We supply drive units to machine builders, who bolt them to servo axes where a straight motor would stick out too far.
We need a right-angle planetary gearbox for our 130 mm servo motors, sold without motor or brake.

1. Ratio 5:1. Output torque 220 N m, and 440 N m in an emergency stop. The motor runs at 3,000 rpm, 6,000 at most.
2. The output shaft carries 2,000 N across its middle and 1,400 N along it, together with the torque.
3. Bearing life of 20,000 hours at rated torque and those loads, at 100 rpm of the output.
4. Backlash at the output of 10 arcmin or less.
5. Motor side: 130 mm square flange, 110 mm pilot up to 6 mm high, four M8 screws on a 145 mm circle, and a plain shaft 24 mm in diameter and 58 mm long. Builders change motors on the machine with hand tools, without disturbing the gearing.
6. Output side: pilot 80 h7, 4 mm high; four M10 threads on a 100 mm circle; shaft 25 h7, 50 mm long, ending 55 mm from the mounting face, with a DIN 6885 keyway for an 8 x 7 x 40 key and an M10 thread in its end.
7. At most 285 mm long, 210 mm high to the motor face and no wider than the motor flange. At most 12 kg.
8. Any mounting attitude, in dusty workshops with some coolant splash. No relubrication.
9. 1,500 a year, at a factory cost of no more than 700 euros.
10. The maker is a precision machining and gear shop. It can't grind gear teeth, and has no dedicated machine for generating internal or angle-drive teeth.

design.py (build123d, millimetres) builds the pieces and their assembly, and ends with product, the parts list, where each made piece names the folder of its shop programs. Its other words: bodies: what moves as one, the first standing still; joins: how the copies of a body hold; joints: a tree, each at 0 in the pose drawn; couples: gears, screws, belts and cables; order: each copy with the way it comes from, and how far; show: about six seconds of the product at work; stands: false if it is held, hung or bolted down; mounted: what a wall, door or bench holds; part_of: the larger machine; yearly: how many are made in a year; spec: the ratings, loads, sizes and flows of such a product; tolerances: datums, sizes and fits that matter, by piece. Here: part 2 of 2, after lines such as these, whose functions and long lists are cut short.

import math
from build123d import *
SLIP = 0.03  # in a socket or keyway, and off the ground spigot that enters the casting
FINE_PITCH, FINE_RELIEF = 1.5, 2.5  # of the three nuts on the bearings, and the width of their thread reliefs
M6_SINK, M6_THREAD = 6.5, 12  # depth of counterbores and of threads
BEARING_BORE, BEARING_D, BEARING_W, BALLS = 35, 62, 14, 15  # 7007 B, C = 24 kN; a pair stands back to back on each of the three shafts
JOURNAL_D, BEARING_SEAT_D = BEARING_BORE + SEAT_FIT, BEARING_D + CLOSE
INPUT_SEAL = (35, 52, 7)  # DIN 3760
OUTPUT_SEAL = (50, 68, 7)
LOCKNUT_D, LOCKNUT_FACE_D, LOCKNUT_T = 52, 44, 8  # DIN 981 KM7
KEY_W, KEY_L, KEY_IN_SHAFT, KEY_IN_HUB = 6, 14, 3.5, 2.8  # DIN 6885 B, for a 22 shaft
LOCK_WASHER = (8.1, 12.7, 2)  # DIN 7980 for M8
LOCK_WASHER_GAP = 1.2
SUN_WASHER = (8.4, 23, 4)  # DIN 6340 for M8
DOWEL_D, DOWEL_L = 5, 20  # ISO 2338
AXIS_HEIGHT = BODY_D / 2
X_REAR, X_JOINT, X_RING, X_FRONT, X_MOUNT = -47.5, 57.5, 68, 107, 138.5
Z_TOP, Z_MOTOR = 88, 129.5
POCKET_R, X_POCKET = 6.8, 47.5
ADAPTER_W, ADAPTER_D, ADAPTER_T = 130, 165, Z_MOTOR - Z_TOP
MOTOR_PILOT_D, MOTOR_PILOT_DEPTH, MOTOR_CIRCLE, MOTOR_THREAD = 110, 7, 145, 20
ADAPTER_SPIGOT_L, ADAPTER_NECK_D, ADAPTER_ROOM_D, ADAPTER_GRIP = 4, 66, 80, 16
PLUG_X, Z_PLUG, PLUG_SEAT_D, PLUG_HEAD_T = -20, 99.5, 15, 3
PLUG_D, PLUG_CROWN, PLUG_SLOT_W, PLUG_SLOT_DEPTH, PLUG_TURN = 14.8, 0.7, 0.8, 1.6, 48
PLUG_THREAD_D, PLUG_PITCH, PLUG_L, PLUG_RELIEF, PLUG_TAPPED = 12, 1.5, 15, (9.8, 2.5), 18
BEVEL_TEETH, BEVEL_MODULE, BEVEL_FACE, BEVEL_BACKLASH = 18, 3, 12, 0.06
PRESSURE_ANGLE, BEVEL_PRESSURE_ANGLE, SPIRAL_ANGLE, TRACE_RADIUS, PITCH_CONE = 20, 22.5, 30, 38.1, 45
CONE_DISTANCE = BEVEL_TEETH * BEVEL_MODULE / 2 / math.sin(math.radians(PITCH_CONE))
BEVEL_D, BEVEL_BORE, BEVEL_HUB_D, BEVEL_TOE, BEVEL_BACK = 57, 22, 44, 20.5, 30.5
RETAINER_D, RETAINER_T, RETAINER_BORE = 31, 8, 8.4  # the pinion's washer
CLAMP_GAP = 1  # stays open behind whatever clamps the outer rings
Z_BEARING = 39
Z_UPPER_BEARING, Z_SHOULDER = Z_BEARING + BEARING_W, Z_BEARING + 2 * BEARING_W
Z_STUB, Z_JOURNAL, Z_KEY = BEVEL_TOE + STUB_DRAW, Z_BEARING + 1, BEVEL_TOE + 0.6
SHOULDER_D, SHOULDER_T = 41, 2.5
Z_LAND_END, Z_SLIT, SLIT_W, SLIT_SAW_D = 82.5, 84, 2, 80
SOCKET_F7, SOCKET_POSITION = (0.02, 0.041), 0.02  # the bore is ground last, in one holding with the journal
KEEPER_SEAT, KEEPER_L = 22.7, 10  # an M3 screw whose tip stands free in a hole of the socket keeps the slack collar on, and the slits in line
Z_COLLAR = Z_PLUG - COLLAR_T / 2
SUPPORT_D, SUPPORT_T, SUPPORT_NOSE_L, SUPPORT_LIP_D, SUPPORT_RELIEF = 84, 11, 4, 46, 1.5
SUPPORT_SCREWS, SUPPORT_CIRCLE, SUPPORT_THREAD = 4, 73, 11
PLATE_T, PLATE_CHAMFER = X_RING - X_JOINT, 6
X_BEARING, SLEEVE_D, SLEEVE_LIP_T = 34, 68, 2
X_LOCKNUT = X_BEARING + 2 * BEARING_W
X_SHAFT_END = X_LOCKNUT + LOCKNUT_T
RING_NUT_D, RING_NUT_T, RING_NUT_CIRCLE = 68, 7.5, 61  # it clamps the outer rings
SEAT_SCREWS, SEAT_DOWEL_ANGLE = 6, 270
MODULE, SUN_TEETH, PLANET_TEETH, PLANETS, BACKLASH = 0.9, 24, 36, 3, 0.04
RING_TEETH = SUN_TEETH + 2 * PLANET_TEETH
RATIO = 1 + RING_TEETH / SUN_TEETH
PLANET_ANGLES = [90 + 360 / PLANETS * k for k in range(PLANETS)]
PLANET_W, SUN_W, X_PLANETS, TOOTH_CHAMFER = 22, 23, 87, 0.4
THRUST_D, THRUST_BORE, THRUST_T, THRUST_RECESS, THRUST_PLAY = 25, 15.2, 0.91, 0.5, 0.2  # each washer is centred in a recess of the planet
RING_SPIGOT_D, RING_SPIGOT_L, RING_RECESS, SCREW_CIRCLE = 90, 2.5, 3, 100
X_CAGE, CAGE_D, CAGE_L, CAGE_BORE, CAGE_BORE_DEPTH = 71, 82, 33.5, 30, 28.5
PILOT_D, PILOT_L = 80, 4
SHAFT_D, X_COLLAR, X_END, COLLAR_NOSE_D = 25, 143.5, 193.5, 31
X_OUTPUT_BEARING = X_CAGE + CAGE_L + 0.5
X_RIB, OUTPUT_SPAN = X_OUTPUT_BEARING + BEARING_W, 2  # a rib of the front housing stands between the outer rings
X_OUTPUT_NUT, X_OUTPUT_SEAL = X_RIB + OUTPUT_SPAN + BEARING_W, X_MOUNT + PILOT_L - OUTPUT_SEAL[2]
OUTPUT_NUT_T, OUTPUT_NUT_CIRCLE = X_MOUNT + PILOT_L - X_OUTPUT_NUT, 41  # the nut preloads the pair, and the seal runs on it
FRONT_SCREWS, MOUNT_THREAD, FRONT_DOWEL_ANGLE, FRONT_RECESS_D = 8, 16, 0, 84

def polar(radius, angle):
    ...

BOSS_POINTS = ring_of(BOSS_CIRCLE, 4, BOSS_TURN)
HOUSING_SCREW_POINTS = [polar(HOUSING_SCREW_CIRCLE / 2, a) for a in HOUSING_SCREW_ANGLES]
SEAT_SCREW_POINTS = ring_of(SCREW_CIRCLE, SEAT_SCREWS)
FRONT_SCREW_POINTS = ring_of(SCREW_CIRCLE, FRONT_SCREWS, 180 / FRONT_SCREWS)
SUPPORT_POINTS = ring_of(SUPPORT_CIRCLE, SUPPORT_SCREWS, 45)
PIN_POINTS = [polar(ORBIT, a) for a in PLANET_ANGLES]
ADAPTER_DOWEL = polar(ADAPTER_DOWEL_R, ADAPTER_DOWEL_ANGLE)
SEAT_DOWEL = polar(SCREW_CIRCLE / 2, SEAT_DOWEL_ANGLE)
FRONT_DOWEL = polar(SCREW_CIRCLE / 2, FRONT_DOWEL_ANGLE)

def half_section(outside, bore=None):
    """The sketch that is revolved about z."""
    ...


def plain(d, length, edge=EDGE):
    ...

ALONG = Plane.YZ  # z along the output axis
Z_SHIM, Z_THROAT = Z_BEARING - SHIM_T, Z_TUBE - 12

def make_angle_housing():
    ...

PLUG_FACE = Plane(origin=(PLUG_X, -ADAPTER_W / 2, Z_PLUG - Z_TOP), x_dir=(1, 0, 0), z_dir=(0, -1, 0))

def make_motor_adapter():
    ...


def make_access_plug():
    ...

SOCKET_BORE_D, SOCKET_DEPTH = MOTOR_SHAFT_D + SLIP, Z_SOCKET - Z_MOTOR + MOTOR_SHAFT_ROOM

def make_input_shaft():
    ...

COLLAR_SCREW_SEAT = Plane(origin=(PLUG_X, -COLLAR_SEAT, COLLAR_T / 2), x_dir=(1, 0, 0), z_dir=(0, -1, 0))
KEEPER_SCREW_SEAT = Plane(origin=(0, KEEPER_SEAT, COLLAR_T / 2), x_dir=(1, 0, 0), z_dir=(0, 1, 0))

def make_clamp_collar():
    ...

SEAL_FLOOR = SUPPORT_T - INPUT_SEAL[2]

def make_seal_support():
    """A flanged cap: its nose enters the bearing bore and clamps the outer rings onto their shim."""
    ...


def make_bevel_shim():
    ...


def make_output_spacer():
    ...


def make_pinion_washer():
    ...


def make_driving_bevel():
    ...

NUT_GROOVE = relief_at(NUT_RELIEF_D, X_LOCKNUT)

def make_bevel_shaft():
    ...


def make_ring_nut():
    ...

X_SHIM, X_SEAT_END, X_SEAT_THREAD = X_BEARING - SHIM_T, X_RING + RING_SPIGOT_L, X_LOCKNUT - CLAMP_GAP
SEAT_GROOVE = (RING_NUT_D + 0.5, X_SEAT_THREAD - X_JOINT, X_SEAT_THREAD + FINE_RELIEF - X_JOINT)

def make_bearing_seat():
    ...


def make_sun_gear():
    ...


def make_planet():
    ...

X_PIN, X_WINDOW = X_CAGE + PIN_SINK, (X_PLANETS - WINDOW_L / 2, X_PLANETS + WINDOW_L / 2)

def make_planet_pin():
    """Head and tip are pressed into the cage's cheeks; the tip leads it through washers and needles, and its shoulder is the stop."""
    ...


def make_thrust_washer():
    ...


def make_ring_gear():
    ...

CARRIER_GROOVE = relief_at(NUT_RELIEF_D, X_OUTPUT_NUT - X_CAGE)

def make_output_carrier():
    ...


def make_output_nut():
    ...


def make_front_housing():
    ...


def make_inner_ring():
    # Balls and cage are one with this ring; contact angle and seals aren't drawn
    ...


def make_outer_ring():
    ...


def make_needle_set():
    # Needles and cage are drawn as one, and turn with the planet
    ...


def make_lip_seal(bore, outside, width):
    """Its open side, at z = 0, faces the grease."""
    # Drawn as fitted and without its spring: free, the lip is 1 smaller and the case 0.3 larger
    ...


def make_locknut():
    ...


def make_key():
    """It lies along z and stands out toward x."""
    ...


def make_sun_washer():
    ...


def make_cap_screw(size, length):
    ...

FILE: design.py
def make_lock_washer():
    bore, outside, thickness = LOCK_WASHER
    with BuildPart() as washer:
        with BuildSketch():
            Circle(outside / 2)
            Circle(bore / 2, mode=Mode.SUBTRACT)
            Rectangle(outside, LOCK_WASHER_GAP, align=(Align.MAX, Align.CENTER), mode=Mode.SUBTRACT)
        extrude(amount=thickness)
    return washer.part


def make_dowel():
    with BuildPart() as dowel:
        revolve(half_section(plain(DOWEL_D, DOWEL_L)), Axis.Z)
    return dowel.part


# ---------------------------------------------------------------- Assembly

APEX = Pos(0, 0, AXIS_HEIGHT)
FLIP, KEYED = Rot(180, 0, 0), Rot(0, 0, 90)
KEY_SEAT = Pos(BEVEL_BORE / 2 - KEY_IN_SHAFT, 0, 0)


def up(z, at=(0, 0)):
    """A place on the motor axis, or beside it."""
    return APEX * Pos(*at, z)


def along(x, at=(0, 0)):
    """A place on the output axis, or beside it."""
    return APEX * ALONG.location * Pos(*at, x)


if __name__ == "__main__":
    planet, pin, thrust_washer, needle_set = make_planet(), make_planet_pin(), make_thrust_washer(), make_needle_set()
    dowel, lock_washer = make_dowel(), make_lock_washer()
    m8x20, m8x30, m6x12, m6x35 = make_cap_screw(8, 20), make_cap_screw(8, 30), make_cap_screw(6, 12), make_cap_screw(6, 35)
    m5x16, shim, inner_ring, outer_ring = make_cap_screw(5, 16), make_bevel_shim(), make_inner_ring(), make_outer_ring()
    input_bearings = [up(Z_BEARING), up(Z_UPPER_BEARING)]
    driven_bearings = [along(X_BEARING), along(X_BEARING + BEARING_W)]
    output_bearings = [along(X_OUTPUT_BEARING), along(X_RIB + OUTPUT_SPAN)]
    washer_stations = (X_WINDOW[0], X_WINDOW[1] - THRUST_T)

    assembly = Compound(children=[
        along(X_FRONT) * make_front_housing(),  # Front housing-1
        along(X_RING) * make_ring_gear(),  # Ring gear-1
        along(X_JOINT) * make_bearing_seat(),  # Bearing seat-1
        APEX * make_angle_housing(),  # Angle housing-1
        up(Z_TOP) * make_motor_adapter(),  # Motor adapter-1
        up(Z_TOP) * PLUG_FACE.offset(-PLUG_HEAD_T).location * Rot(0, 0, PLUG_TURN) * make_access_plug(),  # Access plug-1
        *[along(X_MOUNT - M6_SINK, at) * m6x35 for at in FRONT_SCREW_POINTS],  # Front screw
        *[along(X_JOINT + M6_SINK, at) * FLIP * m6x12 for at in SEAT_SCREW_POINTS],  # Seat screw
        *[along(X_POCKET, at) * FLIP * lock_washer for at in HOUSING_SCREW_POINTS],  # Lock washer
        *[along(X_POCKET - LOCK_WASHER[2], at) * FLIP * m8x20 for at in HOUSING_SCREW_POINTS],  # Housing screw
        *[up(Z_TOP + ADAPTER_GRIP, at) * m8x30 for at in BOSS_POINTS],  # Adapter screw
        along(X_FRONT - DOWEL_L / 2, FRONT_DOWEL) * dowel,  # Dowel-1
        along(X_JOINT + (PLATE_T - DOWEL_L) / 2, SEAT_DOWEL) * dowel,  # Dowel-2
        up(Z_TOP - DOWEL_L / 2, ADAPTER_DOWEL) * dowel,  # Dowel-3

        up(Z_STUB) * KEYED * make_input_shaft(),  # Input shaft-1
        up(Z_COLLAR) * make_clamp_collar(),  # Clamp collar-1
        up(Z_COLLAR) * COLLAR_SCREW_SEAT.location * m8x20,  # Clamp screw-1
        up(Z_COLLAR) * KEEPER_SCREW_SEAT.location * make_cap_screw(3, KEEPER_L),  # Keeper screw-1
        APEX * KEYED * make_driving_bevel(),  # Driving bevel-1
        up(Z_KEY) * KEYED * KEY_SEAT * make_key(),  # Key-1
        up(BEVEL_TOE - RETAINER_T) * make_pinion_washer(),  # Pinion washer-1
        up(BEVEL_TOE - RETAINER_T) * FLIP * make_cap_screw(8, 25),  # Pinion screw-1
        *[place * inner_ring for place in input_bearings],  # Input bearing inner
        *[place * outer_ring for place in input_bearings],  # Input bearing outer
        up(Z_SHIM) * shim,  # Bevel shim-1
        up(Z_SHOULDER) * make_seal_support(),  # Seal support-1
        up(Z_SHOULDER + SEAL_FLOOR) * make_lip_seal(*INPUT_SEAL),  # Input seal-1
        *[up(Z_SHOULDER + SUPPORT_T, at) * m5x16 for at in SUPPORT_POINTS],  # Support screw

        along(0) * KEYED * make_bevel_shaft(),  # Bevel shaft-1
        along(X_SHIM) * shim,  # Bevel shim-2
        *[place * inner_ring for place in driven_bearings],  # Driven bearing inner
        *[place * outer_ring for place in driven_bearings],  # Driven bearing outer
        along(X_LOCKNUT) * make_ring_nut(),  # Ring nut-1
        along(X_LOCKNUT) * make_locknut(),  # Locknut-1
        along(BEVEL_TOE) * make_sun_gear(),  # Sun gear-1
        along(BEVEL_TOE) * FLIP * make_sun_washer(),  # Sun washer-1
        along(BEVEL_TOE - SUN_WASHER[2]) * FLIP * m8x20,  # Sun screw-1

        along(X_CAGE) * make_output_carrier(),  # Output carrier-1
        *[along(X_PLANETS - PLANET_W / 2, at) * Rot(0, 0, 180 / PLANET_TEETH) * planet for at in PIN_POINTS],  # Planet
        *[along(X_PLANETS, at) * needle_set for at in PIN_POINTS],  # Needle set
        *[along(X_PIN, at) * pin for at in PIN_POINTS],  # Planet pin
        *[along(x, at) * thrust_washer for at in PIN_POINTS for x in washer_stations],  # Thrust washer
        *[place * inner_ring for place in output_bearings],  # Output bearing inner
        *[place * outer_ring for place in output_bearings],  # Output bearing outer
        along(X_RIB) * make_output_spacer(),  # Output spacer-1
        along(X_OUTPUT_NUT) * make_output_nut(),  # Output nut-1
        along(X_OUTPUT_SEAL) * make_lip_seal(*OUTPUT_SEAL),  # Output seal-1
    ])


# ---------------------------------------------------------------- Product

ALLOY_STEEL, GEAR_STEEL, C45, FREE_STEEL = "alloy steel 42CrMo4", "case-hardening steel 16MnCr5", "steel C45", "free-cutting steel 11SMnPb30"
OUT, BACK, UP, DOWN, SIDE = [1, 0, 0], [-1, 0, 0], [0, 0, 1], [0, 0, -1], [0, -1, 0]
CENTRE = [0, 0, AXIS_HEIGHT]
RATED_TORQUE, RADIAL_LOAD, AXIAL_LOAD = 220, 2000, 1400  # N m and N at the output; an emergency stop may double the torque
EACH_PLANET = range(1, PLANETS + 1)
MEAN_RADIUS = (CONE_DISTANCE - BEVEL_FACE / 2) * math.sin(math.radians(PITCH_CONE))
ENTRY_LEAD = round(2 * math.pi * MEAN_RADIUS / math.tan(math.radians(SPIRAL_ANGLE)) / math.cos(math.radians(PITCH_CONE)))  # the twist with which the pinion enters


def made(name, material, finish="steel", **more):
    return {name: {"folder": name.lower().replace(" ", "_"), "material": material, "finish": finish, **more}}


def bearing(name):
    kind = f"angular-contact ball bearing 7007 B 2RS, {BEARING_BORE} x {BEARING_D} x {BEARING_W}, matched for a light preload"
    return {f"{name} {ring}": {"bought": kind, "material": "bearing steel 100Cr6", "finish": "steel", "grams": grams} for ring, grams in (("inner", 85), ("outer", 75))}


def thread(male, d, pitch, start, end):
    return {"male": male, "d": d, "pitch": pitch, "from": list(start), "to": list(end)}


def fine_thread(male, d, start, end):
    return [thread(male, d, FINE_PITCH, (0, 0, start), (0, 0, end))]


def copies(name, count):
    return [f"{name}-{k + 1}" for k in range(count)]


def put(names, way, travel, **more):
    return {"put": [names] if isinstance(names, str) else names, "from": way, "travel": travel, **more}


def rings(name, k):
    return [f"{name} inner-{k}", f"{name} outer-{k}"]


product = {
    "name": "Right-angle planetary servo reducer, frame 120, 5:1",
    "yearly": 1500,
    "pieces": {
        **made("Angle housing", "aluminium A356", "#c4c3ba paint"),
        **made("Motor adapter", "aluminium 6061-T6", "#c4c3ba anodised aluminium",
               threads=[thread(False, PLUG_THREAD_D, PLUG_PITCH, PLUG_FACE.offset(-PLUG_HEAD_T).origin, PLUG_FACE.offset(-PLUG_HEAD_T - PLUG_TAPPED).origin)]),
        **made("Access plug", FREE_STEEL, "nickel", threads=[thread(True, PLUG_THREAD_D, PLUG_PITCH, (0, 0, -PLUG_RELIEF[1]), (0, 0, -PLUG_L))]),
        **made("Bearing seat", C45, "nickel", threads=fine_thread(False, RING_NUT_D, SEAT_GROOVE[2], X_SEAT_END - X_JOINT)),
        **made("Ring gear", ALLOY_STEEL, "nickel"),
        **made("Front housing", C45, "nickel"),
        **made("Output carrier", ALLOY_STEEL, "#c4c3ba steel", threads=fine_thread(True, BEARING_BORE, CARRIER_GROOVE[2], X_MOUNT + PILOT_L - X_CAGE)),
        **made("Input shaft", ALLOY_STEEL),
        **made("Bevel shaft", GEAR_STEEL, threads=fine_thread(True, BEARING_BORE, NUT_GROOVE[2], X_SHAFT_END)),
        **made("Clamp collar", ALLOY_STEEL, "blackened steel"),
        **made("Driving bevel", GEAR_STEEL),
        **made("Sun gear", GEAR_STEEL),
        **made("Planet", GEAR_STEEL),
        **made("Planet pin", "bearing steel 100Cr6"),
        **made("Thrust washer", "spring steel"),
        **made("Bevel shim", C45),
        **made("Seal support", "aluminium 6061-T6", "aluminium"),
        **made("Ring nut", C45, threads=fine_thread(True, RING_NUT_D, CLAMP_GAP, RING_NUT_T)),
        **made("Output nut", ALLOY_STEEL, threads=fine_thread(False, BEARING_BORE, 0, OUTPUT_NUT_T)),
        **made("Output spacer", C45),
        **made("Pinion washer", ALLOY_STEEL),
        # At rated torque and 100 rpm of the output, each pair and the needles last over 20,000 hours
        **bearing("Input bearing"),
        **bearing("Driven bearing"),
        **bearing("Output bearing"),
        "Needle set": {"bought": "needle roller and cage assembly DIN 5405 K 15 x 21 x 21", "material": "bearing steel 100Cr6", "finish": "steel", "grams": 17},
        "Input seal": {"bought": "radial shaft seal DIN 3760 35 x 52 x 7 FKM", "material": "rubber FKM", "finish": "brown rubber", "grams": 14},
        "Output seal": {"bought": "radial shaft seal 50 x 68 x 7 NBR", "material": "rubber NBR", "finish": "black rubber", "grams": 20},
        "Locknut": {"bought": "locknut DIN 981 KM7, M35 x 1.5", "material": C45, "finish": "steel", "grams": 60, "threads": fine_thread(False, BEARING_BORE, 0, LOCKNUT_T)},
        "Sun washer": {"bought": "hardened washer DIN 6340 8.4 x 23 x 4", "material": C45, "finish": "blackened steel", "grams": 11},
        "Key": {"bought": "parallel key DIN 6885 B 6 x 6 x 14", "material": C45, "finish": "steel", "grams": 4},
        "Lock washer": {"bought": "split lock washer DIN 7980 8", "material": "spring steel", "finish": "nickel", "grams": 1},
        "Dowel": {"bought": "ISO2338 5x20"},
        # Screws are 12.9: M5 at 4 N m, M6 at 15, M8 on aluminium at 16, pinion and sun screws at 30, the clamp screw at 41
        "Housing screw": {"bought": "ISO4762 M8x20", "finish": "nickel"},
        "Adapter screw": {"bought": "ISO4762 M8x30", "finish": "nickel"},
        "Front screw": {"bought": "ISO4762 M6x35", "finish": "nickel"},
        "Seat screw": {"bought": "ISO4762 M6x12", "finish": "blackened steel"},
        "Clamp screw": {"bought": "ISO4762 M8x20", "finish": "blackened steel"},
        "Pinion screw": {"bought": "ISO4762 M8x25", "finish": "blackened steel"},
        "Sun screw": {"bought": "ISO4762 M8x20", "finish": "blackened steel"},
        "Support screw": {"bought": "ISO4762 M5x16", "finish": "blackened steel"},
        "Keeper screw": {"bought": f"ISO4762 M3x{KEEPER_L}", "finish": "blackened steel"},
    },
    # Shims, spacers and thrust washers are clamped or shut in, not joined; the thrust washers may creep round on their pins
    "bodies": {
        "case": ["Front housing-1"],
        "input": ["Input shaft-1", "Clamp collar-1", "Clamp screw-1", "Keeper screw-1", "Driving bevel-1", "Key-1", "Pinion washer-1", "Pinion screw-1",
                  *copies("Input bearing inner", 2)],
        "sun": ["Bevel shaft-1", "Locknut-1", "Sun gear-1", "Sun washer-1", "Sun screw-1", *copies("Driven bearing inner", 2)],
        "output": ["Output carrier-1", "Output spacer-1", "Output nut-1", *copies("Planet pin", PLANETS), *copies("Thrust washer", 2 * PLANETS),
                   *copies("Output bearing inner", 2)],
        **{f"planet {k}": [f"Planet-{k}", f"Needle set-{k}"] for k in EACH_PLANET},
    },
    # Thread locker holds the three nuts, seals the output nut, and holds every screw but the clamp and housing screws; sealant closes the three
    # flange joints and the seal support's nose, and 100 g of grease fill both stages. None of these is drawn or listed
    "joins": [
        ["Dowel-1", "Front housing-1", "press"], ["Dowel-2", "Bearing seat-1", "press"], ["Dowel-3", "Angle housing-1", "press"],
        ["Input seal-1", "Seal support-1", "press"], ["Output seal-1", "Front housing-1", "press"],
        ["Clamp collar-1", "Input shaft-1", "clamp"],  # it is drawn shut only with the motor's shaft in the socket
        ["Sun gear-1", "Bevel shaft-1", "press"],
        *[[f"Planet pin-{k}", "Output carrier-1", "press"] for k in EACH_PLANET],
        *[[f"{name} inner-{k}", shaft, "press"] for k in (1, 2)
          for name, shaft in (("Input bearing", "Input shaft-1"), ("Driven bearing", "Bevel shaft-1"), ("Output bearing", "Output carrier-1"))],
    ],
    "joints": [
        {"name": "input", "type": "hinge", "on": "case", "moves": "input", "at": [0, 0, AXIS_HEIGHT + Z_UPPER_BEARING], "axis": UP},
        {"name": "sun", "type": "hinge", "on": "case", "moves": "sun", "at": [X_BEARING + BEARING_W, 0, AXIS_HEIGHT], "axis": OUT},
        {"name": "output", "type": "hinge", "on": "case", "moves": "output", "at": [X_RIB, 0, AXIS_HEIGHT], "axis": OUT},
        *[{"name": f"planet {k}", "type": "hinge", "on": "output", "moves": f"planet {k}", "at": [X_PLANETS, y, AXIS_HEIGHT + z], "axis": OUT}
          for k, (y, z) in zip(EACH_PLANET, PIN_POINTS)],
    ],
    "couples": [
        {"follows": "sun", "drive": "input", "ratio": -1, "between": ["Bevel shaft-1", "Driving bevel-1"]},
        *[{"follows": f"planet {k}", "drive": "sun", "ratio": -(1 - 1 / RATIO) * SUN_TEETH / PLANET_TEETH, "between": [f"Planet-{k}", "Sun gear-1"]} for k in EACH_PLANET],
        {"follows": "output", "drive": "planet 1", "ratio": -PLANET_TEETH / RING_TEETH, "between": ["Ring gear-1", "Planet-1"]},
    ],
    "order": [
        *[{"group": f"planet {k}", "steps": [
            {"put": [f"Planet-{k}"]}, put(f"Needle set-{k}", BACK, 25), put(f"Thrust washer-{2 * k - 1}", BACK, 5), put(f"Thrust washer-{2 * k}", OUT, 5)]} for k in EACH_PLANET],
        {"group": "carrier", "steps": [
            {"put": ["Output carrier-1"]},
            *[step for k, angle in zip(EACH_PLANET, PLANET_ANGLES) for step in (put(f"@planet {k}", [0, *polar(1, angle)], 40), put(f"Planet pin-{k}", BACK, 40))]]},
        {"group": "bevel shaft", "steps": [
            {"put": ["Bevel shaft-1"]}, put("Sun gear-1", OUT, 55), put("Sun washer-1", BACK, 10), put("Sun screw-1", BACK, 30),
            put(rings("Driven bearing", 1), OUT, 70), put(rings("Driven bearing", 2), OUT, 55), put("Locknut-1", OUT, 40)]},
        # Both shafts slide out of their bores as they are, so a trial with the seat in the housing picks the two shims without undoing a press fit
        {"group": "seat", "steps": [
            {"put": ["Bearing seat-1"]}, put("Dowel-2", BACK, 25), put("Bevel shim-2", OUT, 45), put("@bevel shaft", OUT, 70), put("Ring nut-1", OUT, 40)]},
        {"group": "input shaft", "steps": [
            {"put": ["Input shaft-1"]}, put(rings("Input bearing", 2), DOWN, 50), put(rings("Input bearing", 1), DOWN, 35), put("Key-1", [0, 1, 0], 10),
            put("Driving bevel-1", DOWN, 25), put("Pinion washer-1", DOWN, 10), put("Pinion screw-1", DOWN, 30)]},
        {"group": "collar", "steps": [{"put": ["Clamp collar-1"]}, put("Clamp screw-1", SIDE, 45)]},
        {"put": ["Front housing-1"]},
        put("Dowel-1", BACK, 15),
        put(rings("Output bearing", 1), BACK, 20),
        put("@carrier", BACK, 95),
        put("Output spacer-1", OUT, 80),
        put(rings("Output bearing", 2), OUT, 80),
        put("Output nut-1", OUT, 65),
        put("Output seal-1", OUT, 65),
        put("Ring gear-1", BACK, 45),
        put(copies("Front screw", FRONT_SCREWS), OUT, 50),
        put("@seat", BACK, 40),
        put(copies("Seat screw", SEAT_SCREWS), BACK, 25),
        put("Angle housing-1", BACK, 55),
        put(copies("Lock washer", 4), BACK, 100),
        put(copies("Housing screw", 4), BACK, 120),
        put("Bevel shim-1", UP, 55),
        put("@input shaft", UP, 85, lead=ENTRY_LEAD, at=CENTRE),
        put("Seal support-1", UP, 50),
        put(copies("Support screw", SUPPORT_SCREWS), UP, 35),
        put("Input seal-1", UP, 45),
        put("@collar", UP, 30),
        put("Keeper screw-1", [0, 1, 0], 20),
        put("Dowel-3", UP, 15),
        put("Motor adapter-1", UP, 35),
        put(copies("Adapter screw", 4), UP, 60),
        put("Access plug-1", SIDE, 20),
    ],
    "tolerances": {"Input shaft": {
        "datums": [[SHOULDER_D / 2 - 1, 0, Z_SHOULDER - Z_STUB], [JOURNAL_D / 2, 0, Z_UPPER_BEARING - Z_STUB]],
        "features": [{"at": [0, 0, Z_LAND_END - Z_STUB], "d": SOCKET_BORE_D, "size": [round(limit - SLIP, 3) for limit in SOCKET_F7], "position": SOCKET_POSITION}]}},
    "show": [{"move": {"input": 360 * RATIO}, "seconds": 4, "steady": True}, {"move": {"input": 180 * RATIO}, "seconds": 2}],
    "stands": False,
    "mounted": ["Front housing-1"],
    "part_of": "servo axis of a robot or machine",
    "spec": {
        "size": [X_END + ADAPTER_W / 2, ADAPTER_W, AXIS_HEIGHT + Z_MOTOR],
        "grams": 10600,
        "mates": [["Motor adapter-1", f"PCD {MOTOR_CIRCLE}"], ["Front housing-1", f"PCD {SCREW_CIRCLE}"], ["Output carrier-1", "M10"]],
        "loads": [{"joint": "output", "newton_metres": RATED_TORQUE},
                  {"on": "Output carrier-1", "newtons": RADIAL_LOAD, "way": DOWN, "at": [(X_COLLAR + X_END) / 2, 0, AXIS_HEIGHT]},
                  {"on": "Output carrier-1", "newtons": AXIAL_LOAD, "way": BACK, "at": [X_END, 0, AXIS_HEIGHT]}],
    },
}
